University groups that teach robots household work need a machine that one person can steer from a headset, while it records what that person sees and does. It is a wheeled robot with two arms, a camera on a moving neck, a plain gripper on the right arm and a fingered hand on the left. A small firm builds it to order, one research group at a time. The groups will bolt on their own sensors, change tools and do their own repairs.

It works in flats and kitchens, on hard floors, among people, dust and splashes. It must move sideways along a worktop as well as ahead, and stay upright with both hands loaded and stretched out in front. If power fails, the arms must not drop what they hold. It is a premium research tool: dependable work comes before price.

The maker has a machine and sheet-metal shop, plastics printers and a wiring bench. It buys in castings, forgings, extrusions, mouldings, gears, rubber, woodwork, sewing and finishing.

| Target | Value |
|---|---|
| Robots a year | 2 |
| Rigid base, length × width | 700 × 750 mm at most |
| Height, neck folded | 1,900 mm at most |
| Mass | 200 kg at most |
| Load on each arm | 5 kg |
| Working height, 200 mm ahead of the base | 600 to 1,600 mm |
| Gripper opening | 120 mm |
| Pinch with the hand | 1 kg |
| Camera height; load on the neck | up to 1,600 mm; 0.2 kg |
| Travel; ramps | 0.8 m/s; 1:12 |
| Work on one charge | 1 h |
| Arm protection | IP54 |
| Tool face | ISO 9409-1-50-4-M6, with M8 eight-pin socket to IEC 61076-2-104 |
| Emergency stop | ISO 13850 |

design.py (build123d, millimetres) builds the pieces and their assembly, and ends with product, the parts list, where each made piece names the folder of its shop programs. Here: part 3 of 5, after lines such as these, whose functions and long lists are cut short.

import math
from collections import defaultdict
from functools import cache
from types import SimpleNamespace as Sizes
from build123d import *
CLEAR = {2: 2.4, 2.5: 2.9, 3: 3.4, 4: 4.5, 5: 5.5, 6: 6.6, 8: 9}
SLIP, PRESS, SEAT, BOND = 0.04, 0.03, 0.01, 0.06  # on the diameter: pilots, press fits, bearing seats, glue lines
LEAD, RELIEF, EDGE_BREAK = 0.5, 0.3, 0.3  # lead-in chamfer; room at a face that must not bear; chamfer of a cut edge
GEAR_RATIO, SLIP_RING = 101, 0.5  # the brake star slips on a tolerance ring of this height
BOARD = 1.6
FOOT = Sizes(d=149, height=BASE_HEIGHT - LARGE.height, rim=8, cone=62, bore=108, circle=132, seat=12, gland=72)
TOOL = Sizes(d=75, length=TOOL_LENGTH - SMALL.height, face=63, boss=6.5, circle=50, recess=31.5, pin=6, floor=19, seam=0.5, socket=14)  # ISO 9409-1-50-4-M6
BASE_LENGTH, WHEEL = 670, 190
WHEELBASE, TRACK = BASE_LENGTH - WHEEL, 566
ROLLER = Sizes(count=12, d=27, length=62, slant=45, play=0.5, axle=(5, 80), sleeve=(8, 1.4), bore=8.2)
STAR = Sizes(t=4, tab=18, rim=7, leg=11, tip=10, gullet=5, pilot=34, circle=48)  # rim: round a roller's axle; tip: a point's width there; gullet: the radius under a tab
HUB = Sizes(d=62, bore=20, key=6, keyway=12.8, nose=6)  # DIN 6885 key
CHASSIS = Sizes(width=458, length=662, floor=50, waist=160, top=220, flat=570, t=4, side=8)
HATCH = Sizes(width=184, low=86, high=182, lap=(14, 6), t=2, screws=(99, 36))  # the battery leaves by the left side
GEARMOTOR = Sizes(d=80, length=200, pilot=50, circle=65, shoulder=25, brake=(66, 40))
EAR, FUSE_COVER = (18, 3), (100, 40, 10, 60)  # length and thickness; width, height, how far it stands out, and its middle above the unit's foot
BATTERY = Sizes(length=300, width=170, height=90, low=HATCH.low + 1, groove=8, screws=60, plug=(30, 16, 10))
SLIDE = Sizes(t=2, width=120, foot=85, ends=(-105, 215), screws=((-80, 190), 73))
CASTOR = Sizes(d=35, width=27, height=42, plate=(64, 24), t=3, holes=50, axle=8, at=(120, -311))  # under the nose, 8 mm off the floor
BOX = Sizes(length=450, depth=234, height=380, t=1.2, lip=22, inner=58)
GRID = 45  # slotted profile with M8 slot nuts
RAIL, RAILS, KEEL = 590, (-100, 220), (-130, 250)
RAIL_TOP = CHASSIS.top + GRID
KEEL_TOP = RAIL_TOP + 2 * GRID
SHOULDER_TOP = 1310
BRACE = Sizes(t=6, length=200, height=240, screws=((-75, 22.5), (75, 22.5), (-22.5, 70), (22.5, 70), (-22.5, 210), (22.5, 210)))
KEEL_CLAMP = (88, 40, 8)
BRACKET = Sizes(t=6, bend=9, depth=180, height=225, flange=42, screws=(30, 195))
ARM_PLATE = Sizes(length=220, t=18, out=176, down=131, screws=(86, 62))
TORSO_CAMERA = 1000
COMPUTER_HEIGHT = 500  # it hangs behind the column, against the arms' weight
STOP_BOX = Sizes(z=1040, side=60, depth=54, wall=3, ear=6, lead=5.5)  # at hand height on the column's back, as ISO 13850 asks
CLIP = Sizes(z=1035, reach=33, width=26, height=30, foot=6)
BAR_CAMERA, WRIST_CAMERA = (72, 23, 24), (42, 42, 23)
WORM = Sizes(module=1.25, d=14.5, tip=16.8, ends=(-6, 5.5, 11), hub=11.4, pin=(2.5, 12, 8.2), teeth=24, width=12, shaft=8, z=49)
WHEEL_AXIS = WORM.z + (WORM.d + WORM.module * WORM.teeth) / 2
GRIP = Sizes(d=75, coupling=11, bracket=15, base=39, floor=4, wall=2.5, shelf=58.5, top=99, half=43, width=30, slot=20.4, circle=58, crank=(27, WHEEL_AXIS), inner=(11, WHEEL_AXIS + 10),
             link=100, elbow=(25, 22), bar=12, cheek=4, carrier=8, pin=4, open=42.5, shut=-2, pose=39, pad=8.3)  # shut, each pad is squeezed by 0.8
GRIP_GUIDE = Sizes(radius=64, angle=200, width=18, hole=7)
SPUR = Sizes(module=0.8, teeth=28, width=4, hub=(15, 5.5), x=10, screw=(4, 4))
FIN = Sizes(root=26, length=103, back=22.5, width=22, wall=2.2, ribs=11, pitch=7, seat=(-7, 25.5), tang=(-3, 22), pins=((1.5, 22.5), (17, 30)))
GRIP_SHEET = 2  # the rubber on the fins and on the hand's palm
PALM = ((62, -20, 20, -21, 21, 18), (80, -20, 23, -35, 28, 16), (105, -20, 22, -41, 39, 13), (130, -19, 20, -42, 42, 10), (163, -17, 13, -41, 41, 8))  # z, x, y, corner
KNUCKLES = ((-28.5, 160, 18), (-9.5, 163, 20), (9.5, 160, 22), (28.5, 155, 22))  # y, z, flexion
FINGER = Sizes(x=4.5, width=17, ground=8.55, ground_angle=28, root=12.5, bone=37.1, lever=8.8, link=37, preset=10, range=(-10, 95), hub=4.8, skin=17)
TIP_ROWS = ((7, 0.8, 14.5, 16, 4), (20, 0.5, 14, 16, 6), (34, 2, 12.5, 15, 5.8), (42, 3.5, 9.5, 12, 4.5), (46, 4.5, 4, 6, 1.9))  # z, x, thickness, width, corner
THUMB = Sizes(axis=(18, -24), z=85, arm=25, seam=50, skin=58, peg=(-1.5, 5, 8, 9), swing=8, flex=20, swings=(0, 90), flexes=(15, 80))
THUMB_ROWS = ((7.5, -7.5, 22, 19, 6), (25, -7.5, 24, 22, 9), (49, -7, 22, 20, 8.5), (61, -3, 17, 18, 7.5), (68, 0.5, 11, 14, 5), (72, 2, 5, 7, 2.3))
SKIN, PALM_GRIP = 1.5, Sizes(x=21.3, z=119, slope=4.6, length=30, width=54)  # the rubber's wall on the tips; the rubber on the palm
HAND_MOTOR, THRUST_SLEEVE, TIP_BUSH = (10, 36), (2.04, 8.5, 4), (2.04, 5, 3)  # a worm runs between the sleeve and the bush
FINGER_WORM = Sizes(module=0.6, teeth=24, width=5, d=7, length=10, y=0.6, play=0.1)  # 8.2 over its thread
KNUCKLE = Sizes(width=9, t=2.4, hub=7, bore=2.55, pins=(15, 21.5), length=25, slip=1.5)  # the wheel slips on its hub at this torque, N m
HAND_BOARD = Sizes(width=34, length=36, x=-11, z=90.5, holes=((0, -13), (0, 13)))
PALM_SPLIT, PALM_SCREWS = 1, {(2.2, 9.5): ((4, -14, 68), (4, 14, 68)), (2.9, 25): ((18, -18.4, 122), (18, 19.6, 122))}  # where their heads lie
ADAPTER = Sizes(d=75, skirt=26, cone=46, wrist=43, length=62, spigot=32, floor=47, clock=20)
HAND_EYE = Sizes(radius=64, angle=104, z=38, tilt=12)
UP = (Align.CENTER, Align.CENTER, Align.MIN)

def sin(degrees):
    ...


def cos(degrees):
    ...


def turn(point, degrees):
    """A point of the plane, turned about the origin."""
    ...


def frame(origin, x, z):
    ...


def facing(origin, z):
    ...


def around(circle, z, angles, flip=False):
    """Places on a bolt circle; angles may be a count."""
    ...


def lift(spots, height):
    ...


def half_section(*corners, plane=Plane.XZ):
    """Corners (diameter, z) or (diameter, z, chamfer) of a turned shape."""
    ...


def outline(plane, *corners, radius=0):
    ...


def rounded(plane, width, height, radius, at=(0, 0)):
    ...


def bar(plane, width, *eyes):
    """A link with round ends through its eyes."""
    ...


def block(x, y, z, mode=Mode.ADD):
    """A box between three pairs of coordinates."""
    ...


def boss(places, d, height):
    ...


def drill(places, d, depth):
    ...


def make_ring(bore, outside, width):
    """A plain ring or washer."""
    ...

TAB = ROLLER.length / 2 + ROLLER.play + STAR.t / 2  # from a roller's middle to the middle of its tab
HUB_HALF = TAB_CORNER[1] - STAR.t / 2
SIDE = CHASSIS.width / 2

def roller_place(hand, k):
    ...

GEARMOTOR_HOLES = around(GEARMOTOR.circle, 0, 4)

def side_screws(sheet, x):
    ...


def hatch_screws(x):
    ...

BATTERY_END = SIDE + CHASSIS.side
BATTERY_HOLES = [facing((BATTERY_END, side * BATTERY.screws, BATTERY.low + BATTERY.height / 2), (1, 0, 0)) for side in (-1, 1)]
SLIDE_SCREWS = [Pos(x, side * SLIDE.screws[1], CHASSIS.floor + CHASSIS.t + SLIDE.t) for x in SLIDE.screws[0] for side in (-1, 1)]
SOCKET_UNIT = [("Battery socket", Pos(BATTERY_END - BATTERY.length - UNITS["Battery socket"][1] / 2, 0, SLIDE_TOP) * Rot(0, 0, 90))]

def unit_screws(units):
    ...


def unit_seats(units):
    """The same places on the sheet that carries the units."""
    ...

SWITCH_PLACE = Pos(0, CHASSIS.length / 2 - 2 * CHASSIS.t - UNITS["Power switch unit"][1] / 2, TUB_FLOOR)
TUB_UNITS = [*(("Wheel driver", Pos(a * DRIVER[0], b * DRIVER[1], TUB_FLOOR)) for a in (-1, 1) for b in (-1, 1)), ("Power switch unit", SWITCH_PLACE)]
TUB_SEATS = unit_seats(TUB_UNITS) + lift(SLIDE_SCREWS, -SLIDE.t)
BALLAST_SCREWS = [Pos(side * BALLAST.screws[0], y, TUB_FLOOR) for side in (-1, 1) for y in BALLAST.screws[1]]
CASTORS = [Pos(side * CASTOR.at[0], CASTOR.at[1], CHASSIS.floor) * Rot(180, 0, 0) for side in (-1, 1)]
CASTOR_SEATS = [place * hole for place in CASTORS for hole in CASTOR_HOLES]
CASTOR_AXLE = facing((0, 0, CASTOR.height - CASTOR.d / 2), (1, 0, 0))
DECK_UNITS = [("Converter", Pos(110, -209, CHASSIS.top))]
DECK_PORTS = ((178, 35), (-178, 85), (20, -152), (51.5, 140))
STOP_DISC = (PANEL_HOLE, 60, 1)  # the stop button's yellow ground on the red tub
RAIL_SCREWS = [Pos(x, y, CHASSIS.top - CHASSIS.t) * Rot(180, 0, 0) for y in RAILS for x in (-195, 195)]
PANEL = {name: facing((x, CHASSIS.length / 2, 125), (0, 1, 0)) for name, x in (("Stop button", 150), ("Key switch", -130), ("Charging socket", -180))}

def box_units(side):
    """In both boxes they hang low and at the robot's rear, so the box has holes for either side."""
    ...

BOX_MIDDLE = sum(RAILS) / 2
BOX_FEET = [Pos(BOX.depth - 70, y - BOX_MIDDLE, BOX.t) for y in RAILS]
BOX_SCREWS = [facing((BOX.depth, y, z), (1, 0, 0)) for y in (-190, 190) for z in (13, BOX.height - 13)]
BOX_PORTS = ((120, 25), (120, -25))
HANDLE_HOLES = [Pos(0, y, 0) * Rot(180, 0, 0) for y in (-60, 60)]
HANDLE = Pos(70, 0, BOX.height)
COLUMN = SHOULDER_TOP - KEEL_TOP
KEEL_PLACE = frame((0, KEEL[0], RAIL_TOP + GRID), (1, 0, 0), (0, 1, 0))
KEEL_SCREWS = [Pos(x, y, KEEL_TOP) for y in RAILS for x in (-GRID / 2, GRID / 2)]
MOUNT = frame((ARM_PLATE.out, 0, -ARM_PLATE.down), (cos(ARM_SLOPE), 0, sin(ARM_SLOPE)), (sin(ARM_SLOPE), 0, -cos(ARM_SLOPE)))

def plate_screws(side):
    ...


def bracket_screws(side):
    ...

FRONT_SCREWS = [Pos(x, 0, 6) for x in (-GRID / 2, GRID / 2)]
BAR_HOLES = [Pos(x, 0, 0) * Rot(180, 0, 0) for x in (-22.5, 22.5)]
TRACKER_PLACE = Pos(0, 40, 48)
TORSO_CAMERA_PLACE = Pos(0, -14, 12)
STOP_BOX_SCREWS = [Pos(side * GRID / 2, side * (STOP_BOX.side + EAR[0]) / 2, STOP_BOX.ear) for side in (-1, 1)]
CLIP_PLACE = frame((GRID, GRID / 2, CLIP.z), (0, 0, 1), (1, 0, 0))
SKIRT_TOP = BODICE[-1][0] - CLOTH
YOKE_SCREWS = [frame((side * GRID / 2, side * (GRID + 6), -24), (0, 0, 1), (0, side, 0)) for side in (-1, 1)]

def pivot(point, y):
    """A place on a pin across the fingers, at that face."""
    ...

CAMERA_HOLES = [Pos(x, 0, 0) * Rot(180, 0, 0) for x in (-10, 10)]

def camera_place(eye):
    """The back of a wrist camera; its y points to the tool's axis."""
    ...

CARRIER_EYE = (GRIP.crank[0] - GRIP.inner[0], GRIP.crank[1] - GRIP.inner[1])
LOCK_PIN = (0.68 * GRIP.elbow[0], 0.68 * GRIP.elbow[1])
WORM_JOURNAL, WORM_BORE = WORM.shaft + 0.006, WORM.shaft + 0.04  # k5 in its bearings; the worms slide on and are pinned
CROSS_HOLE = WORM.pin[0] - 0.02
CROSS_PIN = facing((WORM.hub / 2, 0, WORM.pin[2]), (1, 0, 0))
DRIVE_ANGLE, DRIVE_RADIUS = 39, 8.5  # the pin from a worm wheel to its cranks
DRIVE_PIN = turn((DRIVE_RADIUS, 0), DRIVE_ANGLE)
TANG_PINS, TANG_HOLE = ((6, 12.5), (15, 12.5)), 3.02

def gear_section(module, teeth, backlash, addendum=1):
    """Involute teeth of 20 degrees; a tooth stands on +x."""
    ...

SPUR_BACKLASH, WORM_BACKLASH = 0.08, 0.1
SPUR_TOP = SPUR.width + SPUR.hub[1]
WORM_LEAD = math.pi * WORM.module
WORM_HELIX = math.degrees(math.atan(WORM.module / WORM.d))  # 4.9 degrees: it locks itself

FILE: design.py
WORM_GROOVE = (WORM.d / 2 - 1.2 * WORM.module, WORM_LEAD / 2 - 2.4 * WORM.module * math.tan(math.radians(20)))  # root radius, width there


def make_worm(hand):
    """Single start; at z = 0 its groove lies on +x."""
    tip, (root, width), (low, high, end) = WORM.tip / 2, WORM_GROOVE, WORM.ends
    mouth = width / 2 + (tip + 0.1 - root) * math.tan(math.radians(20))
    with BuildPart() as groove:
        sweep(outline(Plane.XZ, (root, -width / 2), (tip + 0.1, -mouth), (tip + 0.1, mouth), (root, width / 2)), Edge.make_helix(WORM_LEAD, WORM_LEAD, root, lefthand=hand < 0), is_frenet=True)
    with BuildPart() as part:
        boss([Rot(0, 0, 37) * Pos(0, 0, low)], WORM.tip, high - low)
        for k in range(-3, 3):
            with Locations((0, 0, k * WORM_LEAD)):
                add(groove.part, mode=Mode.SUBTRACT)
        boss([Pos(0, 0, high)], WORM.hub, end - high)
        drill([Pos(0, 0, end)], WORM_BORE, end - low)
        drill([CROSS_PIN], CROSS_HOLE, WORM.hub)
    return part.part


def make_worm_wheel(hand):
    """Its throat wraps round the worm, so they touch along a line: 210 MPa at the rating, 460 at the peak. The flanks are drawn as plain helices"""
    twist = hand * math.degrees(WORM.width * math.tan(math.radians(WORM_HELIX)) / (WORM.module * WORM.teeth / 2))
    teeth = gear_section(WORM.module, WORM.teeth, WORM_BACKLASH, 1.3).rotate(Axis.Z, -twist / 2).moved(Pos(0, 0, -WORM.width / 2))
    with BuildPart() as part:
        add(Solid.extrude_linear_with_rotation(teeth, (0, 0, 0), (0, 0, WORM.width), twist))
        Torus(WHEEL_AXIS - WORM.z, WORM.d / 2 - WORM.module, rotation=(0, 0, 180 / WORM.teeth), mode=Mode.SUBTRACT)
        drill([Pos(0, 0, WORM.width / 2)], GRIP.pin + 0.05, WORM.width)
        drill([Pos(DRIVE_RADIUS, 0, WORM.width / 2)], GRIP.pin - PRESS, WORM.width)
    return part.part


SHAFT_PINS = [facing((WORM.shaft, 0, side * (GRIP.crank[0] + WORM.pin[2])), (1, 0, 0)) for side in (-1, 1)]
SHAFT_FLAT = (WORM.shaft / 2 - 0.5, SPUR.x + SPUR.width - 0.5, SPUR.x + SPUR_TOP)  # from the axis, from, to


def make_worm_shaft():
    with BuildPart() as part:
        revolve(half_section((0, -GRIP.half), (WORM_JOURNAL, -GRIP.half, 0.3), (WORM_JOURNAL, GRIP.half, 0.3), (0, GRIP.half)), Axis.Z)
        block((SHAFT_FLAT[0], WORM.shaft), (-WORM.shaft, WORM.shaft), SHAFT_FLAT[1:], Mode.SUBTRACT)
        drill(SHAFT_PINS, CROSS_HOLE, 2 * WORM.shaft)
    return part.part


def make_crank():
    """Crank and outer link are pinned twice, for parallel gripping only"""
    with BuildPart() as part:
        extrude(bar(Plane.XY, GRIP.bar + 2, (0, 0), GRIP.elbow), GRIP.cheek)
        drill([Pos(0, 0, GRIP.cheek)], GRIP.pin + 0.05, GRIP.cheek)
        drill([Pos(*p, GRIP.cheek) for p in (DRIVE_PIN, LOCK_PIN, GRIP.elbow)], GRIP.pin - PRESS, GRIP.cheek)
    return part.part


def make_outer_link():
    half, tongue = GRIP.slot / 2 - 0.2, WORM.width / 2
    with BuildPart() as part:
        with BuildSketch(Plane.XZ) as side:
            add(bar(Plane.XY, GRIP.bar - 1, LOCK_PIN, GRIP.elbow, (0, GRIP.link)))
            fillet(side.vertices().sort_by_distance((18, 24, 0))[0], 3.2)
        extrude(amount=half, both=True)
        for side in (-1, 1):
            block((0, 40), (side * tongue, side * half), (0, GRIP.elbow[1] + 10), Mode.SUBTRACT)
        extrude(bar(Plane.YZ, GRIP.carrier + 0.2, (0, GRIP.link - 11), (0, GRIP.link + 20)), 40, both=True, mode=Mode.SUBTRACT)
        drill([pivot(p, tongue) for p in (LOCK_PIN, GRIP.elbow)], GRIP.pin - PRESS, WORM.width)
        drill([pivot((0, GRIP.link), half)], GRIP.pin - PRESS, 2 * half)
    return part.part


INNER_HALF = GRIP.width / 2 + 5


def make_inner_link():
    with BuildPart() as part:
        extrude(bar(Plane.XZ, GRIP.bar - 1, (0, 0), (0, GRIP.link)), INNER_HALF, both=True)
        extrude(rounded(Plane.YZ, GRIP.width + 0.3, 68, 4), 10, both=True, mode=Mode.SUBTRACT)
        extrude(bar(Plane.YZ, GRIP.carrier + 0.2, (0, GRIP.link - 14), (0, GRIP.link + 20)), 10, both=True, mode=Mode.SUBTRACT)
        for side in (-1, 1):
            extrude(outline(Plane.YZ, (side * INNER_HALF, 50), (side * 13, 78), (side * 13, 110), (side * INNER_HALF, 110)), 10, both=True, mode=Mode.SUBTRACT)
        drill([pivot((0, 0), INNER_HALF)], GRIP.pin + 0.05, 2 * INNER_HALF)
        drill([pivot((0, GRIP.link), 13)], GRIP.pin - PRESS, 26)
    return part.part


def make_carrier():
    """The plate between both links' tips; its origin is the inner link's pin."""
    x, y = CARRIER_EYE
    with BuildPart() as part:
        extrude(outline(Plane.XY, (-5.5, -5), (x - 2, y - 6), (x + 6, y - 4), (x + 6, 17.5), (0.5, 17.5), (0.5, 5), (-5.5, 5), radius=2), GRIP.carrier / 2, both=True)
        drill([Pos(*p, GRIP.carrier / 2) for p in ((0, 0), CARRIER_EYE)], GRIP.pin + 0.05, GRIP.carrier)
        drill([Pos(*p, GRIP.carrier / 2) for p in TANG_PINS], 3 - PRESS, GRIP.carrier)
    return part.part


def fin_root(x):
    """The height of the holder's slanted seat."""
    left, right = FIN.seat
    return FIN.root - 4 + 20 * (x - left) / (right - left)


FIN_FACE, FIN_TIP, TANG_FOOT = GRIP_SHEET - GRIP.pad, FIN.root + FIN.length, 18
FIN_PAD = frame((FIN_FACE, 0, FIN_TIP), (0, 0, -1), (-1, 0, 0))


def make_fin_holder():
    """Two cheeks: the carrier lies between them from below, the fin's tang from above."""
    (left, right), half = FIN.seat, GRIP.carrier / 2 + 0.1
    with BuildPart() as part:
        extrude(outline(Plane.XZ, (left, 7), (right, 7), (right, fin_root(right)), (left, fin_root(left)), radius=1.5), FIN.width / 2 + 2, both=True)
        fillet(part.faces().filter_by(Axis.Y).edges(), 1)
        block((0.3, CARRIER_EYE[0] + 6.2), (-half, half), (7, TANG_FOOT), Mode.SUBTRACT)
        block((FIN.tang[0] - 0.2, FIN.tang[1] + 0.2), (-half, half), (TANG_FOOT - 0.3, FIN_TIP), Mode.SUBTRACT)
        drill([pivot(p, FIN.width / 2 + 2) for p in TANG_PINS + FIN.pins], TANG_HOLE, FIN.width + 4)
    return part.part


def make_fin():
    """A ribbed triangle that gives 1.5 mm under the full grip, at 20 MPa. Its tang is"""
    left, right, (inner, outer) = FIN_FACE, FIN.back, FIN.tang
    with BuildPart() as part:
        with BuildSketch(Plane.XZ):
            Polygon((left, fin_root(left)), (right, fin_root(right)), (left + 3, FIN_TIP), (left, FIN_TIP), align=None)
            with BuildSketch(mode=Mode.PRIVATE) as cells:
                Polygon((left + FIN.wall, fin_root(left) + 5), (right - FIN.wall - 1, fin_root(right) + 2), (left + FIN.wall + 3, FIN_TIP - 16), (left + FIN.wall, FIN_TIP - 16), align=None)
                with Locations(*[(left, FIN.root + 7 + k * FIN.pitch) for k in range(FIN.ribs)]):
                    Rectangle(90, 1.6, rotation=30, mode=Mode.SUBTRACT)
                fillet(cells.vertices(), 0.6)
            add(cells.sketch, mode=Mode.SUBTRACT)
        extrude(amount=FIN.width / 2, both=True)
        extrude(outline(Plane.XZ, (inner, TANG_FOOT), (outer, TANG_FOOT), (outer, fin_root(outer) + 1), (inner, fin_root(inner) + 1)), GRIP.carrier / 2 - 0.1, both=True)
        drill([pivot(p, GRIP.carrier / 2) for p in FIN.pins], 3 - PRESS, GRIP.carrier)
    return part.part


def make_fin_pad():
    with BuildPart() as part:
        extrude(rounded(Plane.XY, FIN.length, FIN.width - 1, 2, (FIN.length / 2, 0)), GRIP_SHEET)
    return part.part


# ================================================================ hand
HAND_CAMERA = camera_place(HAND_EYE)
HAND_LEAD = Rot(0, 0, -22) * Pos(0, ADAPTER.d / 2, 9) * Rot(-90, 0, 0)
HAND = Rot(0, 0, ADAPTER.clock)
WRIST_SCREWS = [Rot(0, 0, a) * Pos(ADAPTER.wrist / 2, 0, 54) * Rot(0, 90, 0) for a in (0, 55, 180, 235)]


def make_hand_adapter():
    a = ADAPTER
    with BuildPart() as part:
        revolve(half_section((22, -4), (TOOL.recess - RELIEF, -4, LEAD), (TOOL.recess - RELIEF, 0), (a.d, 0, 1), (a.d, a.skirt), (a.wrist, a.cone), (a.wrist, a.length, 1), (a.spigot + 0.2, a.length, LEAD),
                             (a.spigot + 0.2, a.floor), (22, a.floor)), Axis.Z)
        extrude(rounded(Plane(HAND_CAMERA), 32, 50, 4, (0, 13)), -5)
        drill([HAND_CAMERA * p * Pos(0, 0, 5) for p in CAMERA_HOLES], CLEAR[3], 5)
        for angle in range(45, 360, 90):
            extrude(bar(Plane.XY.offset(8), 12, turn((TOOL.circle / 2, 0), angle), turn((a.d / 2, 0), angle)), a.length, mode=Mode.SUBTRACT)
            flare = [turn(corner, angle) for corner in ((TOOL.circle / 2, -5), (a.d / 2, -10), (a.d / 2, 10), (TOOL.circle / 2, 5))]
            extrude(outline(Plane.XY.offset(8), *flare), a.length, dir=(0, 0, 1), mode=Mode.SUBTRACT)
        drill(around(TOOL.circle, 8, 4), CLEAR[6], 8)
        drill(around(TOOL.circle, 0, (270,), flip=True), TOOL.pin - PRESS, 6)
        drill([HAND * p for p in WRIST_SCREWS], 3.2, 7)
        drill([HAND_LEAD], 6, a.d / 2)
    return part.part


def palm_body(wall, rows):
    with BuildPart() as part:
        loft([rounded(Plane.XY.offset(z), x1 - x0 - 2 * wall, y1 - y0 - 2 * wall, corner - wall, ((x0 + x1) / 2, (y0 + y1) / 2)) for z, x0, x1, y0, y1, corner in rows])
    return part.part


FRAME = ((-17, PALM_SPLIT - FINGER.x), (-FINGER.width / 2, FINGER.width / 2), (-28, -7.5))
FRAME_KEY = Sizes(z=(-24, -20), height=1.8)  # it holds the frame in the shell that seats it
SWING_FRAME = frame((*THUMB.axis, THUMB.z), (1, 0, 0), (0, -1, 0))  # it lies across the palm, as a finger's frame lies along it
SWING_EARS = Sizes(x=-11, t=3, y=12, z=-18, width=7)
SWING_SCREWS = [facing((SWING_EARS.x, side * SWING_EARS.y, SWING_EARS.z), (-1, 0, 0)) for side in (-1, 1)]
THUMB_LEAD = (22, THUMB.axis[1], THUMB.z + 14)
BOARD_PLACE = frame((HAND_BOARD.x, 0, HAND_BOARD.z), (0, 1, 0), (1, 0, 0))
BOARD_SCREWS = [BOARD_PLACE * Pos(x, y, BOARD) for x, y in HAND_BOARD.holes]
SHELL_SCREWS = {screw: [facing(spot, (1, 0, 0)) for spot in spots] for screw, spots in PALM_SCREWS.items()}
PALM_GRIP_PLACE = Pos(PALM_GRIP.x, 0, PALM_GRIP.z) * Rot(0, 90 - PALM_GRIP.slope, 0)

@cache
def whole_palm():
    """Both shells in one: solid at the knuckles and round the thumb's swing frame, hollow behind them."""
    (x, y), z, ((x0, x1), (_, half), (z0, z1)) = THUMB.axis, THUMB.z, FRAME
    with BuildPart() as room:
        add(palm_body(2.5, PALM))
        block((-30, 30), (-50, 50), (PALM[0][0], PALM[0][0] + 2), Mode.SUBTRACT)
        block((-30, 30), (-50, 50), (126, 160), Mode.SUBTRACT)
        block((PALM_SPLIT + 2, 30), (-50, y + 12), (z - 17, z + 19), Mode.SUBTRACT)
        block((PALM_SPLIT - 2, 30), (-50, y - 4), (z - 11, z + 11), Mode.SUBTRACT)
        block((x + SWING_EARS.x + SWING_EARS.t, 30), (-50, y - z0 - 2), (z - 16, z + 16), Mode.SUBTRACT)
        block((-30, HAND_BOARD.x), (-3.5, 3.5), (HAND_BOARD.z - 17, HAND_BOARD.z + 17), Mode.SUBTRACT)
        with Locations(*[spot for spots in SHELL_SCREWS.values() for spot in spots]):
            Cylinder(3.8, 90, mode=Mode.SUBTRACT)
    with BuildPart() as part:
        add(palm_body(0, PALM))
        boss([Pos(0, 0, ADAPTER.floor)], ADAPTER.spigot, PALM[0][0] - ADAPTER.floor)
        add(room.part, mode=Mode.SUBTRACT)
        drill([Pos(0, 0, PALM[0][0] + 3)], 14, 20)
        drill(WRIST_SCREWS, 2.3, ADAPTER.wrist / 2)
        block((PALM_SPLIT, x + x1), (-50, y - z0 + 0.2), (z - half - 0.1, z + half + 0.1), Mode.SUBTRACT)
        block((PALM_SPLIT, 30), (-50, y - z1 + 1.5), (z - half - 0.1, z + half + 0.1), Mode.SUBTRACT)
        drill([facing(THUMB_LEAD, (1, 0, 0)) * Pos(0, 0, 3)], 4, THUMB_LEAD[0] + 1)
        for ky, kz, _ in KNUCKLES:
            block((FINGER.x + x0, PALM_SPLIT), (ky - half - 0.1, ky + half + 0.1), (kz + z0, 170), Mode.SUBTRACT)
            block((FINGER.x + x0 - FRAME_KEY.height - RELIEF, PALM_SPLIT), (ky - half - 0.1, ky + half + 0.1), (kz + FRAME_KEY.z[0] - RELIEF, kz + FRAME_KEY.z[1] + RELIEF), Mode.SUBTRACT)
            block((FINGER.x + WORM_LINE[0] - 5.3, PALM_SPLIT), (ky - 5, ky + 6.2), (120, kz + z0), Mode.SUBTRACT)
            extrude(outline(Plane.XZ.offset(-ky), (PALM_SPLIT, kz - 9), (30, kz - 22), (30, 170), (PALM_SPLIT, 170)), 9.6, both=True, mode=Mode.SUBTRACT)
    return part.part


def make_hand_back():
    with BuildPart() as part:
        add(whole_palm())
        split(bisect_by=Plane.YZ.offset(PALM_SPLIT), keep=Keep.BOTTOM)
        for (d, length), spots in SHELL_SCREWS.items():
            drill(spots, round(0.78 * d, 1), length + 2.5)
        drill(BOARD_SCREWS, 1.7, 8.5)
    return part.part


def make_hand_front():
    with BuildPart() as part:
        add(whole_palm())
        split(bisect_by=Plane.YZ.offset(PALM_SPLIT), keep=Keep.TOP)
        extrude(rounded(Plane(PALM_GRIP_PLACE), PALM_GRIP.length, PALM_GRIP.width, 7), -1.8)  # a flat seat for the rubber
        for (d, length), spots in SHELL_SCREWS.items():
            drill(spots, d + 0.3, length)
            drill(lift(spots, 30), d + 2.9, 30)
        drill([SWING_FRAME * p for p in SWING_SCREWS], 1.7, 11.5)
    return part.part


def make_palm_grip():
    """Two holes leave the shell's screws free."""
    with BuildPart() as part:
        extrude(rounded(Plane.XY, PALM_GRIP.length, PALM_GRIP.width, 7), GRIP_SHEET)
        drill([Pos(PALM_GRIP.z - z, y, GRIP_SHEET) for _, y, z in PALM_SCREWS[2.9, 25]], 7, GRIP_SHEET)
    return part.part


def make_hand_board():
    with BuildPart() as part:
        extrude(rounded(Plane.XY, HAND_BOARD.width, HAND_BOARD.length, 2), BOARD)
        drill([Pos(x, y, BOARD) for x, y in HAND_BOARD.holes], 2.4, BOARD)
    return part.part


# A finger: its knuckle at the origin, straight along z, bending toward +x
GROUND_PIN = (-FINGER.ground * sin(FINGER.ground_angle), FINGER.ground * cos(FINGER.ground_angle))
WHEEL_PITCH = FINGER_WORM.module * FINGER_WORM.teeth
WORM_LINE = (-(WHEEL_PITCH + FINGER_WORM.d + FINGER_WORM.play) / 2, FINGER_WORM.y)
GEARHEAD_FACE = THRUST_SLEEVE[2] + FINGER_WORM.length / 2  # from the wheel's axis
FINGER_MOTOR, THUMB_MOTOR = Pos(*WORM_LINE, -GEARHEAD_FACE), Pos(*WORM_LINE, GEARHEAD_FACE) * Rot(180, 0, 0)
LUG, TONGUE, LINK_LANE = 5.7, (-4.3, 5.5), -5.5
LINK_PIN_OUT, CHEEK_NECK = 2, 3.8  # the lever's pin stands out past the link by more than link and tip can shift; the bone's cheeks clear it
WHEEL_LANE = (FINGER_WORM.y - FINGER_WORM.width / 2, FINGER_WORM.y + FINGER_WORM.width / 2)
WHEEL_SEAT = facing((0, WHEEL_LANE[1], 0), (0, -1, 0))
BUSH_FACE = THRUST_SLEEVE[2] + FINGER_WORM.length + FINGER_WORM.play  # from the gearhead's face
WORM_END = BUSH_FACE + TIP_BUSH[2] + 2 - GEARHEAD_FACE  # from the wheel's axis to the end of the housing
# Gearmotor, sleeve and bush: their seats are reamed in one set-up; diameter, and floor beyond the gearhead's face
WORM_SEATS = ((HAND_MOTOR[0] + BOND, 0), (THRUST_SLEEVE[1] + BOND, BUSH_FACE + 0.3), (TIP_BUSH[1] + BOND, BUSH_FACE + TIP_BUSH[2]))


def worm_room(motor, way):
    """The seats along the worm, which goes in through the sleeve's, and the room for the wheel and its hub between two cheeks."""
    near, tips = WHEEL_LANE[0] - 0.2, WHEEL_PITCH / 2 + FINGER_WORM.module + 0.4
    for d, floor in (*WORM_SEATS, (2.4, GEARHEAD_FACE + WORM_END + 1)):
        drill(lift([motor], floor), d, floor + THUMB.seam)
    with Locations(*lift([motor], WORM_SEATS[-1][1])):  # the drill's point
        Cone(TIP_BUSH[1] / 2 - 0.1, 1, 0.85, align=UP, mode=Mode.SUBTRACT)
    extrude(outline(Plane.XZ.offset(-near), (12, -way * tips), (-3.4, -way * tips), (-5.8, -way * 5.8), (-7, -way * 5.8), (-7, way * 15), (12, way * 15)), LUG - near, dir=(0, 1, 0), mode=Mode.SUBTRACT)
    block((WORM_LINE[0], 0), (near, WHEEL_LANE[1] + 0.2), (-way * 5.8, way * (WORM_SEATS[1][1] - GEARHEAD_FACE)), Mode.SUBTRACT)
    drill([pivot((0, 0), 12)], 2.5 - PRESS, 24)


def wheel_hub(seat):
    """It carries a worm wheel on a tolerance ring, and turns on the pin."""
    revolve(half_section((0, 0), (KNUCKLE.hub, 0), (KNUCKLE.hub, FINGER_WORM.width, 0.3), (0, FINGER_WORM.width), plane=Plane(seat * Location(Plane.XZ))), Axis(seat))
    drill(lift([seat], FINGER_WORM.width), KNUCKLE.bore, FINGER_WORM.width + KNUCKLE.t)


def lever_angle(flexion):
    """How far the fingertip's lever stands from the bone, and where its pin lies, as the crossed four-bar sets them."""
    joint = Vector(FINGER.bone * sin(flexion), FINGER.bone * cos(flexion))
    span = joint - Vector(*GROUND_PIN)
    angle = math.degrees(math.atan2(span.X, span.Y) + math.acos((FINGER.link**2 - span.length**2 - FINGER.lever**2) / (2 * span.length * FINGER.lever)))
    return angle - flexion, (joint.X + FINGER.lever * sin(angle), joint.Y + FINGER.lever * cos(angle))


LEVER = lever_angle(0)[0] - FINGER.preset
LEVER_PIN = (FINGER.lever * sin(LEVER), FINGER.lever * cos(LEVER))


def worm_frame(*nose):
    """The housing of one worm drive; nose: the corners of its far end."""
    (back, front), (_, half), (foot, neck) = FRAME
    extrude(outline(Plane.XZ, (back, foot), (front, foot), (front, neck), (5, -3), (5, 4), *nose, radius=0.8), half, both=True)
    worm_room(FINGER_MOTOR, 1)


def make_finger_frame():
    """The link swings in a slot, so its pin is held at both ends."""
    (back, _), y, _ = FRAME
    with BuildPart() as part:
        worm_frame((-2, 11.5), (-8, WORM_END), (back + 2, WORM_END), (back, 7))
        block((back - FRAME_KEY.height, back), y, FRAME_KEY.z)
        block((-6.7, 6), (-LUG, TONGUE[0]), (-3, 12), Mode.SUBTRACT)
        drill([pivot(GROUND_PIN, y[0])], 2 - PRESS, y[1])
    return part.part


def make_swing_frame():
    e = SWING_EARS
    with BuildPart() as part:
        extrude(bar(Plane.YZ.offset(e.x), e.width, (-e.y, e.z), (e.y, e.z)), e.t)
        worm_frame((-4, WORM_END), (FRAME[0][0], WORM_END))
        drill(SWING_SCREWS, 2.5, e.t)
    return part.part


def make_hand_motor():
    d, length = HAND_MOTOR
    with BuildPart() as part:
        revolve(half_section((0, -length), (d, -length, LEAD), (d, 0, 0.3), (2.05, 0), (2.05, -6), (0, -6)), Axis.Z)
    return part.part


def make_finger_worm():
    """This bought worm and its wheel are drawn at their pitch circles, without teeth"""
    return make_ring(2 - 0.02, FINGER_WORM.d, FINGER_WORM.length)


def make_finger_wheel():
    return make_ring(KNUCKLE.hub + 2 * SLIP_RING, WHEEL_PITCH, FINGER_WORM.width)


def make_knuckle_ring():
    """A knock turns the hub in it, at 12 N on a fingertip, before the teeth suffer. Its squeezed waves are drawn as a plain ring"""
    return make_ring(KNUCKLE.hub - 2 * PRESS, KNUCKLE.hub + 2 * (SLIP_RING + PRESS), FINGER_WORM.width)


def make_knuckle():
    """A steel lever takes the wheel's torque into the bone, by two pins."""
    k = KNUCKLE
    with BuildPart() as part:
        extrude(bar(Plane.XZ.offset(-WHEEL_LANE[1]), k.width, (0, 0), (0, k.length - k.width / 2)), -k.t)
        wheel_hub(WHEEL_SEAT)
        drill([pivot((0, z), TONGUE[1]) for z in k.pins], 2.5, k.t)
    return part.part


def make_finger_bone():
    end = FINGER.bone
    with BuildPart() as part:
        loft([rounded(Plane.XY.offset(z), t, w, r) for z, t, w, r in ((FINGER.root, 15, FINGER.width, 4.5), (23, 16.5, FINGER.width + 0.6, 6), (end, 13.4, FINGER.width, 3))])
        boss([pivot((0, end), 8) * Pos(0, 0, -16)], 12.4, 16)
        block((-KNUCKLE.width / 2 - 0.1, KNUCKLE.width / 2 + 0.1), (WHEEL_LANE[1] - 0.1, TONGUE[1] + 0.1), (0, end), Mode.SUBTRACT)
        block((-6.2, 12), (-LUG, TONGUE[0]), (0, end), Mode.SUBTRACT)
        block((-12, 12), (-6, 6), (end - 5.5, end + 10), Mode.SUBTRACT)
        extrude(outline(Plane.XZ, (-1.5, end - 5.5), (-0.5, end - 10.5), (4, end - 12), (12, end - 21), (12, end - 5.5)), 6, both=True, mode=Mode.SUBTRACT)
        extrude(outline(Plane.XZ, (6.4, end + 7), (6.4, end - 1.5), (CHEEK_NECK, end - 5), (CHEEK_NECK, end - 11), (12, end - 19), (12, end + 7)), 10, both=True, mode=Mode.SUBTRACT)
        drill([pivot((0, z), 10) for z in KNUCKLE.pins], 2.5 - PRESS, 10 - TONGUE[0])
        drill([pivot((0, end), 10)], 2.5 - PRESS, 20)
    return part.part


def digit_body(rows, inset=0):
    with BuildPart() as part:
        loft([rounded(Plane.XY.offset(z), t - 2 * inset, w - 2 * inset, r - inset, (x, 0)) for z, x, t, w, r in rows])
    return part.part


def digit_end(rows, start):
    with BuildPart(mode=Mode.PRIVATE) as part:
        add(digit_body(rows))
        split(bisect_by=Plane.XY.offset(start), keep=Keep.TOP)
    return part.part


def make_skin(rows, start):
    """A rubber thimble of 50 Shore A, glued over the end of a digit."""
    with BuildPart() as part:
        add(digit_end(rows, start))
        add(digit_body(rows[:-1], SKIN), mode=Mode.SUBTRACT)
    return part.part


def under_skin(rows, start):
    add(digit_body(rows))
    split(bisect_by=Plane.XY.offset(start), keep=Keep.BOTTOM)
    add(digit_body(rows[:-1], SKIN))


def make_fingertip():
    with BuildPart() as part:
        under_skin(TIP_ROWS, FINGER.skin)
        extrude(outline(Plane.XZ.offset(-TONGUE[0]), (-4.6, 0), (4.6, 0), (8.2, 5), (8.2, 10), (-4.6, 10)), TONGUE[0] - TONGUE[1])
        boss([pivot((0, 0), TONGUE[1]) * Pos(0, 0, TONGUE[0] - TONGUE[1])], 2 * FINGER.hub, TONGUE[1] - TONGUE[0])
        block((-2, 12), (-10, TONGUE[0]), (0, 10.5), Mode.SUBTRACT)
        drill([pivot((0, 0), 10)], 2.7, 20)
        drill([pivot(LEVER_PIN, TONGUE[0])], 2 - PRESS, FINGER.width)
    return part.part


def make_finger_link():
    with BuildPart() as part:
        extrude(bar(Plane.XY, 4.4, (0, 0), (FINGER.link, 0)), 1)
        drill([Pos(x, 0, 1) for x in (0, FINGER.link)], 2.05, 1)
    return part.part


YOKE_SEATS = (Pos(0, 0, WHEEL_LANE[1]) * Rot(180, 0, 0), Pos(-THUMB.arm, 0, 0) * WHEEL_SEAT)  # of the swing's wheel and of the thumb's
YOKE = Sizes(side=10, end=4, reliefs=(12.5, 8.5))  # square bar; beyond each axis; from each axis to the full section


def make_thumb_yoke():
    """It swings about z; the thumb's pin lies at -x. Each end has the hub of a worm wheel."""
    ends, across = (-THUMB.arm - YOKE.end, YOKE.end), (TONGUE[1] - YOKE.side, TONGUE[1])
    with BuildPart() as part:
        block(ends, across, across)
        block((-YOKE.reliefs[0], ends[1]), across, (across[0], WHEEL_LANE[1]), Mode.SUBTRACT)
        block((ends[0], YOKE.reliefs[1] - THUMB.arm), (across[0], WHEEL_LANE[1]), across, Mode.SUBTRACT)
        for seat in YOKE_SEATS:
            wheel_hub(seat)
    return part.part


THUMB_PEG = Pos(THUMB.peg[0], 0, THUMB.seam)
THUMB_PIN = (THUMB.peg[0], THUMB.seam + 4.5)
THUMB_DUCT = Sizes(d=4, at=(-5.5, -6), exit=15)


def make_thumb():
    """Its motor goes in from the top, under the tip. The lead crosses a notch at the seam, and runs down a duct beside the motor."""
    (_, t, w, height), duct, back = THUMB.peg, THUMB_DUCT, FRAME[0][0]
    with BuildPart() as part:
        add(digit_body(THUMB_ROWS))
        split(bisect_by=Plane.XY.offset(THUMB.seam), keep=Keep.BOTTOM)
        extrude(rounded(Plane(THUMB_PEG), t, w, 1.5), height)
        extrude(outline(Plane.XZ, (back, 10), (back, -WORM_END), (-7, -WORM_END), (4.5, -4.5), (4.5, 3), (2, 10), radius=2), FINGER.width / 2, both=True)
        worm_room(THUMB_MOTOR, -1)
        extrude(bar(Plane.XY.offset(THUMB.seam), 3, WORM_LINE, duct.at), GEARHEAD_FACE + HAND_MOTOR[1] - THUMB.seam, mode=Mode.SUBTRACT)
        drill([Pos(*duct.at, THUMB.seam)], duct.d, THUMB.seam - duct.exit + duct.d / 2)
        drill([facing((duct.at[0] + 12, duct.at[1], duct.exit), (1, 0, 0))], duct.d - 0.5, 12)
        drill([pivot(THUMB_PIN, 10)], 2.5 - PRESS, 20)
    return part.part


def make_thumb_tip():
    _, t, w, height = THUMB.peg
    with BuildPart() as part:
        under_skin(THUMB_ROWS, THUMB.skin)
        split(bisect_by=Plane.XY.offset(THUMB.seam), keep=Keep.TOP)
        extrude(rounded(Plane(THUMB_PEG), t + 0.3, w + 0.3, 1.5), height + 0.3, mode=Mode.SUBTRACT)
        drill([pivot(THUMB_PIN, 12)], 2.5 - PRESS, 24)
    return part.part


# ================================================================ where everything goes, and in which order
places, bodies, order = defaultdict(list), defaultdict(list, frame=[]), []
joins, joints, couples, loops, drives, tools, cables, wheels = [], [], [], [], [], [], [], []
X, Y, Z = Vector(1, 0, 0), Vector(0, 1, 0), Vector(0, 0, 1)
HANGING = ((-227, -650, 683), (-275, -570, 470), (-345, -455, 245), (-408, -335, 170), (-420, -240, 205))  # the gripper camera's lead
GRIP_CAMERA_LEAD = ((0, -WRIST_CAMERA[1] / 2, 8, -Y), (-8, -36, -6), (-34, -22, -30))
GRIP_GUIDE_LEAD = ((40, -42, 14), (-15, -56, 24), (-46, -36, 36), (*turn((GRIP_GUIDE.radius, 0), GRIP_GUIDE.angle), GRIP.bracket, -Z), (-72, -42, -14))
HAND_CAMERA_LEAD = ((0, -WRIST_CAMERA[1] / 2, 8, -Y), (0, -36, -8, -Z))
COIL = (-170, -245, 280, 55, 3)  # centre, radius and turns of its spare length
BIGHT = (-106, 490, 34)  # y, z and radius of the turn in which the head's leads hang
LEAD_SIDES = (250, 190)  # where the hand camera's lead lies round the upper arm and the forearm
WRIST_LOOP = ((295, -655, 795), (305, -490, 815), (305, -555, 695))  # its slack at each joint
ELBOW_LOOP = ((370, -260, 770), (425, -200, 780), (535, -195, 850))
SHOULDER_LOOP = ((440, -40, 1052), (405, 70, 1040), (310, 150, 1020), (200, 160, 1065), (125, 70, 1078), (98, 0, 1040))
ARM_AXES, DIGITS = ("base", "shoulder", "elbow", "wrist 1", "wrist 2", "wrist 3"), ("index", "middle", "ring", "little")


def point(place, *xyz):
    return [round(v, 3) for v in (place * Pos(*xyz)).position]


def way(place, direction):
    return [round(v, 6) for v in (place * Pos(direction)).position - place.position]


def last(piece):
    """The copy that was placed last."""
    return f"{piece}-{len(places[piece])}"


class Bench:
    """A sub-assembly: its place in the robot, the body that it belongs to, and its steps."""

    def __init__(self, name, place, body, steps=None):
        self.name, self.place, self.body, self.steps = name, place, body, [] if steps is None else steps

    def put(self, piece, spot=Pos(), body=None):
        places[piece].append(self.place * spot)
        name = last(piece)
        bodies[body or self.body].append(name)
        return name

    def step(self, names, side=None, travel=40, **more):
        self.steps.append({"put": names, **({"from": way(self.place, side), "travel": travel} if side is not None else {}), **more})

    def fit(self, piece, *spots, side=None, travel=40, body=None, join=None, **more):
        """Copies that go in together, from one side; join is (the copy that holds them, how)."""
        names = [self.put(piece, spot, body) for spot in spots or [Pos()]]
        self.step(names, side, travel, **more)
        joins.extend([name, *join] for name in names if join)
        return names[0]

    def screws(self, piece, spots, travel=None, **more):
        """Each goes in along its own axis."""
        sides = defaultdict(list)
        for spot in spots:
            sides[tuple(round(v, 4) + 0 for v in way(spot, Z))].append(spot)
        for same in sides.values():
            name = self.fit(piece, *same, side=Vector(*way(same[0], Z)), travel=travel or float(piece.rpartition("x")[2]) + 1, **more)
        return name

    def pair(self, first, second, spot, moving, side=None, travel=40, turned=None):
        """A bought unit: its fixed and its moving part."""
        names = [self.put(first, spot), self.put(second, turned or spot, moving)]
        self.step(names, side, travel)
        return names

    def bearing(self, name, spot, moving, side, travel, seat=None, held="press"):
        outer, inner = self.pair(f"{name} outer ring", f"{name} inner ring", spot, moving, side, travel)
        joins.extend([[outer, seat, held]] if seat else [])
        return outer, inner

    def take(self, other, side=None, travel=60, **more):
        """A sub-assembly that was built aside."""
        self.steps.append({"group": other.name, "steps": other.steps})
        self.step(["@" + other.name], side, travel, **more)

    def at(self, place, body=None):
        """The same steps go on in another frame."""
        return Bench(self.name, place, body or self.body, self.steps)


def hinge(name, on, moves, place, axis=Z, span=None, pose=0, **more):
    joints.append({"name": name, "type": "hinge", "on": on, "moves": moves, "at": point(place, 0, 0, 0), "axis": way(place, axis), **({"range": [v - pose for v in span]} if span else {}), **more})


def drive(joint, by, rated, peak, speed, **more):
    drives.append({"joint": joint, "by": list(by), "rated": rated, "peak": peak, "speed": speed, **more})


def run(body, place, *points):
    """Points of a cable on one body: (x, y, z) or (x, y, z, direction)."""
    return [(body, Vector(*point(place, *p[:3])), Vector(*way(place, p[3])) if len(p) > 3 else None) for p in points]


def back(points):
    return [(body, at, -heading if heading is not None else None) for body, at, heading in points[::-1]]


def cable(d, points, finish="black rubber"):
    through = []
    for k, (body, at, heading) in enumerate(points):
        if heading is None:
            heading = sum(((b[1] - a[1]).normalized() for a, b in zip(points[max(k - 1, 0):k + 1], points[max(k - 1, 0) + 1:k + 2])), Vector())
        through.append([body, [round(v, 2) for v in at], [round(v, 3) for v in heading.normalized()]])
    cables.append({"d": d, "finish": finish, "through": through})


def twin(d, points, apart):
    """A red and a black core side by side."""
    for side, colour in ((1, "red plastic"), (-1, "black plastic")):
        cable(d, [(body, at + Vector(*apart) * side * d / 2, heading) for body, at, heading in points], colour)


def sunk(d, length):
    return f"Countersunk screw M{d}x{length}"


def cap(d, length):
    return f"Cap screw M{d}x{length}"


def button(d, length):
    return f"Button screw M{d}x{length}"


def set_screw(d, length):
    return f"Set screw M{d}x{length}"


def dowel(bench, d, length, spot, holder, travel=None, kind="Dowel"):
    """A pin whose upper end lies at the spot."""
    return bench.fit(f"{kind} pin {d}x{length}", spot * Pos(0, 0, -length), side=Vector(*way(spot, Z)), travel=travel or length + 2, join=(holder, "press"))


def knurled(*pin):
    """The same in nylon, where a plain pin would creep loose."""
    return dowel(*pin, kind="Knurled")


robot = Bench("robot", Pos(), "frame", order)


# ---------------------------------------------------------------- base
def build_wheel(name, axle, hand, shaft, motor):
    wheel = Bench(name, axle * Pos(0, 0, TRACK / 2 - SIDE), name)
    wheel.fit("Wheel hub")
    for flip, side in ((Pos(), Z), (Rot(180, 0, 0), -Z)):
        wheel.fit("Right-hand wheel plate" if hand > 0 else "Left-hand wheel plate", flip, side=side, travel=30)
        wheel.screws(button(5, 12), [flip * p for p in around(STAR.circle, HUB_HALF + STAR.t, 4)])
    rollers = []
    for k in range(ROLLER.count):
        spot, body = roller_place(hand, k + 6), f"{name} roller {k + 1}"
        rollers.append(wheel.pair("Roller sleeve", "Roller", spot * Pos(0, 0, STAR.t / 2 - TAB), body, Vector(*way(spot, X)), 30, spot)[1])
        wheel.screws(cap(*ROLLER.axle), [spot * Pos(0, 0, TAB + STAR.t / 2)])
        wheel.screws("Lock nut M5", [spot * Rot(180, 0, 0) * Pos(0, 0, TAB + STAR.t / 2)], 13)
        hinge(body, name, body, wheel.place * spot)
    bench = robot.at(wheel.place, name)
    bench.take(wheel, Z, 85)
    bench.fit("Hub washer", Pos(0, 0, HUB_HALF + HUB.nose), side=Z, travel=5)
    bench.screws(button(8, 16), [Pos(0, 0, HUB_HALF + HUB.nose + 2)])
    joints.insert(0, {"name": name, "type": "hinge", "on": "frame", "moves": name, "at": point(wheel.place, 0, 0, 0), "axis": [1, 0, 0]})
    drive(name, (motor, shaft), 18, 35, 1210, brake=True)
    wheels.append([name, *rollers])


def fit_units(bench, units, side):
    for name, spot in units:
        bench.fit(name, spot, **({"path": [way(bench.place, -Y * (FUSE_COVER[2] + 1)), way(bench.place, Z * 200)]} if spot is SWITCH_PLACE else {"side": side, "travel": 200}))
    bench.screws(button(5, 10), unit_screws(units))


def slot_nut(spot, depth):
    """The nut in the slot under a screw whose head lies so far above the profile."""
    return spot * Pos(0, 0, -depth)


def fit_clinch_nuts(bench, sheet, seats, t):
    """Behind a sheet of that thickness."""
    bench.screws("Clinch nut M5", [p * Rot(180, 0, 0) for p in lift(seats, -t)], 3, join=(sheet, "press"))


def flange_seats(sheet):
    return side_screws(sheet, SIDE) + side_screws(sheet, -SIDE)


def build_base():
    fit_clinch_nuts(robot, robot.fit("Tub"), flange_seats("tub") + TUB_SEATS + CASTOR_SEATS, CHASSIS.t)
    for label, spot in zip(("right castor", "left castor"), CASTORS):
        robot.pair("Castor fork", "Castor wheel", spot, label, -Z, 20, spot * CASTOR_AXLE)
        hinge(label, "frame", label, spot * CASTOR_AXLE)
    robot.screws(button(5, 12), lift(CASTOR_SEATS, CASTOR.t))
    robot.fit("Ballast plate", side=-Z, travel=20)
    robot.screws(button(8, 16), BALLAST_SCREWS)
    fit_units(robot, TUB_UNITS, Z)
    slide = Bench("battery slide", Pos(), "frame")
    fit_clinch_nuts(slide, slide.fit("Battery slide"), unit_seats(SOCKET_UNIT), SLIDE.t)
    fit_units(slide, SOCKET_UNIT, Z)
    robot.take(slide, Z, 120)
    robot.screws(button(5, 10), SLIDE_SCREWS)
    robot.fit("Stop disc", PANEL["Stop button"], side=Y, travel=5, join=(last("Tub"), "glue"))
    for name, spot in PANEL.items():
        robot.fit(name, spot * Pos(0, 0, STOP_DISC[2] * (name == "Stop button")), side=Y, travel=50)
    robot.screws("Panel nut", [spot * Pos(0, 0, -CHASSIS.t) * Rot(180, 0, 0) for spot in PANEL.values()], 45)
    deck = Bench("deck", Pos(), "frame")
    sheet = deck.fit("Deck")
    fit_clinch_nuts(deck, sheet, flange_seats("deck") + unit_seats(DECK_UNITS), CHASSIS.t)
    deck.fit("Deck grommet", *(Pos(x, y, CHASSIS.top) for x, y in DECK_PORTS), side=Z, travel=8, join=(sheet, "press"))
    for y in RAILS:
        rail = Bench(f"rail at {y}", Pos(), "frame")
        rail.fit("Rail", frame((0, y, CHASSIS.top + GRID / 2), (0, 1, 0), (1, 0, 0)))
        nuts = [slot_nut(p, CHASSIS.t) for p in RAIL_SCREWS if abs(p.position.Y - y) < 1]
        rail.fit("Slot nut", *nuts, *(Pos(k * x, y, RAIL_TOP) for k in (-1, 1) for x in (GRID / 2, BOX.inner + BOX_FEET[0].position.X)), side=X, travel=RAIL)
        deck.take(rail, Z)
    deck.screws(button(8, 14), RAIL_SCREWS)
    fit_units(deck, DECK_UNITS, Z)
    axles = []
    for label, spin in (("left", Pos()), ("right", Rot(0, 0, 180))):
        plate = Bench(f"{label} side", spin, "frame")
        plate.fit("Side trim", side=X, travel=5, join=(plate.fit(f"{label.capitalize()} side plate"), "glue"))
        for y in (-WHEELBASE / 2, WHEELBASE / 2):
            axle = frame((SIDE, y, WHEEL / 2), (0, 0, 1), (1, 0, 0))
            name = f"{'front' if (spin * axle).position.Y < 0 else 'rear'} {label} wheel"
            motor, shaft = plate.pair("Wheel gearmotor", "Wheel gearmotor shaft", axle, name, -X, 110)
            plate.screws(cap(6, 16), lift([axle * p for p in GEARMOTOR_HOLES], CHASSIS.side))
            axles.append((name, spin * axle, 1 if y < 0 else -1, shaft, motor))
        bench = robot.at(spin)
        bench.take(plate, X, GEARMOTOR.length + 15)
        bench.screws(button(5, 16), side_screws("tub", SIDE + CHASSIS.side))
    robot.take(deck, Z, 70)
    robot.screws(button(5, 16), [p for side in (-1, 1) for p in side_screws("deck", side * (SIDE + CHASSIS.side))])
    robot.fit("Battery", side=X, travel=BATTERY.length + 20)
    robot.fit("Hatch", side=X)
    robot.screws(button(4, 10), lift(hatch_screws(BATTERY_END) + BATTERY_HOLES, HATCH.t))
    for axle in axles:
        build_wheel(*axle)


def box_place(side):
    return Pos(0, BOX_MIDDLE, RAIL_TOP) * Rot(0, 0, 90 - 90 * side) * Pos(BOX.inner, 0, 0)


def column_front(z):
    return frame((0, -GRID, z), (1, 0, 0), (0, -1, 0))


COMPUTER_PLACE = frame((0, GRID, COMPUTER_HEIGHT), (0, 0, 1), (0, 1, 0))
STOP_PLACE = Rot(0, 0, 180) * column_front(STOP_BOX.z)


def upright(spot):
    """The same place with x along the column."""
    return frame(spot.position, (0, 0, 1), way(spot, Z))


def build_torso():
    top, yoke, camera, tracker = Pos(0, 0, SHOULDER_TOP), Pos(0, 0, SKIRT_TOP), column_front(TORSO_CAMERA), column_front(SHOULDER_TOP - 22)
    spins = (Pos(), Rot(0, 0, 180))
    braces = [spin * frame((GRID, 0, RAIL_TOP + GRID), (0, 1, 0), (1, 0, 0)) for spin in spins]
    brace_screws = [place * Pos(x, y, BRACE.t) for place in braces for x, y in BRACE.screws]
    low = [p for p in brace_screws if p.position.Z < KEEL_TOP]
    camera_screws, tracker_screws = [camera * Pos(0, 24, 0) * p for p in FRONT_SCREWS], [tracker * p for p in FRONT_SCREWS]
    shoulder_screws = [top * spin * p for spin in spins for side in (-1, 1) for p in bracket_screws(side)]
    yoke_screws = [yoke * p for p in YOKE_SCREWS]
    computer_screws, stop_screws, clip_screws = unit_screws([("Computer", COMPUTER_PLACE)]), [STOP_PLACE * p for p in STOP_BOX_SCREWS], lift([CLIP_PLACE], CLIP.foot)
    high = [p for p in brace_screws if p.position.Z > KEEL_TOP] + yoke_screws + camera_screws + stop_screws + clip_screws + shoulder_screws + tracker_screws
    robot.fit("Keel", KEEL_PLACE, side=Z)
    robot.fit("Keel clamp", *(Pos(0, y, KEEL_TOP) for y in RAILS), side=Z)
    robot.screws(cap(8, 110), lift(KEEL_SCREWS, KEEL_CLAMP[2]))
    robot.fit("Slot nut", *(slot_nut(p, BRACE.t) for p in low), side=Y, travel=400)
    robot.fit("Column", Pos(0, 0, KEEL_TOP), side=Z)
    robot.fit("Slot nut", *(upright(slot_nut(p, EAR[1])) for p in computer_screws), *(upright(slot_nut(p, BRACE.t)) for p in high), side=Z, travel=COLUMN)
    for place in braces:
        robot.fit("Brace", place, side=Vector(*way(place, Z)))
    robot.screws(button(8, 16), brace_screws)
    robot.fit("Computer", COMPUTER_PLACE, side=Y, travel=220)
    robot.screws(button(8, 14), computer_screws)
    for side in (1, -1):
        box = Bench(f"control box {side}", box_place(side), "frame")
        case = box.fit("Control box")
        box.fit("Box grommet", *(Pos(x, y, z) for x, y in BOX_PORTS for z in (BOX.t, BOX.height)), side=Z, travel=6, join=(case, "press"))
        fit_clinch_nuts(box, case, unit_seats(box_units(side)), BOX.t)
        fit_units(box, box_units(side), X)
        box.fit("Handle", HANDLE, side=Z)
        box.screws(button(5, 12), lift([HANDLE * p for p in HANDLE_HOLES], BOX.t))
        bench = robot.at(box.place)
        bench.take(box, X, 250)
        bench.screws(button(8, 12), BOX_FEET)
        bench.fit("Control box door", side=X, travel=BOX.depth + 5)
        bench.screws("Tapping screw 2.9x9.5", BOX_SCREWS)
    seat = robot.fit("Skirt yoke", yoke, side=Z, travel=400)
    robot.screws(button(8, 16), yoke_screws)
    skirt = robot.fit("Skirt", side=Z, travel=1100, join=(seat, "rests"))
    robot.fit("Apron", side=-Y, travel=200, join=(skirt, "sew"))
    for place, piece, unit, spot, screws in ((camera, "Camera plate", "Bar camera", TORSO_CAMERA_PLACE, camera_screws), (tracker, "Tracker bracket", "Tracker", TRACKER_PLACE, tracker_screws)):
        mount = Bench(piece.lower(), place, "frame")
        mount.fit(piece)
        mount.fit(unit, spot, side=Z)
        mount.screws(cap(3, 10), lift([spot * p for p in BAR_HOLES], 5))
        robot.take(mount, -Y)
        robot.screws(button(8, 16), screws)
    stop = Bench("stop box", STOP_PLACE, "frame")
    stop.fit("Stop box")
    stop.fit("Stop button", Pos(0, 0, STOP_BOX.depth), side=Z, travel=50)
    stop.screws("Panel nut", [Pos(0, 0, STOP_BOX.depth - CHASSIS.t) * Rot(180, 0, 0)], 55)
    robot.take(stop, Y)
    robot.screws(button(8, 16), stop_screws)
    robot.fit("Cable clip", CLIP_PLACE, side=X)
    robot.screws(button(8, 16), clip_screws, 45)
    for spin in spins:
        bench = robot.at(top * spin)
        for side in (-1, 1):
            bench.fit("Shoulder bracket A" if side < 0 else "Shoulder bracket B", side=X)
            bench.screws(button(8, 16), bracket_screws(side))
        bench = robot.at(top * spin * MOUNT)
        plate = bench.fit("Arm plate", side=Z)
        bolts = plate_screws(-1) + plate_screws(1)
        bench.screws(cap(8, 30), lift(bolts, -8.5))
        bench.screws("Lock nut M8", [p * Rot(180, 0, 0) for p in lift(bolts, -ARM_PLATE.t - BRACKET.t)], 16)
        for spot in around(FOOT.circle, 7, (0, 180)):
            dowel(bench, 8, 16, spot, plate)
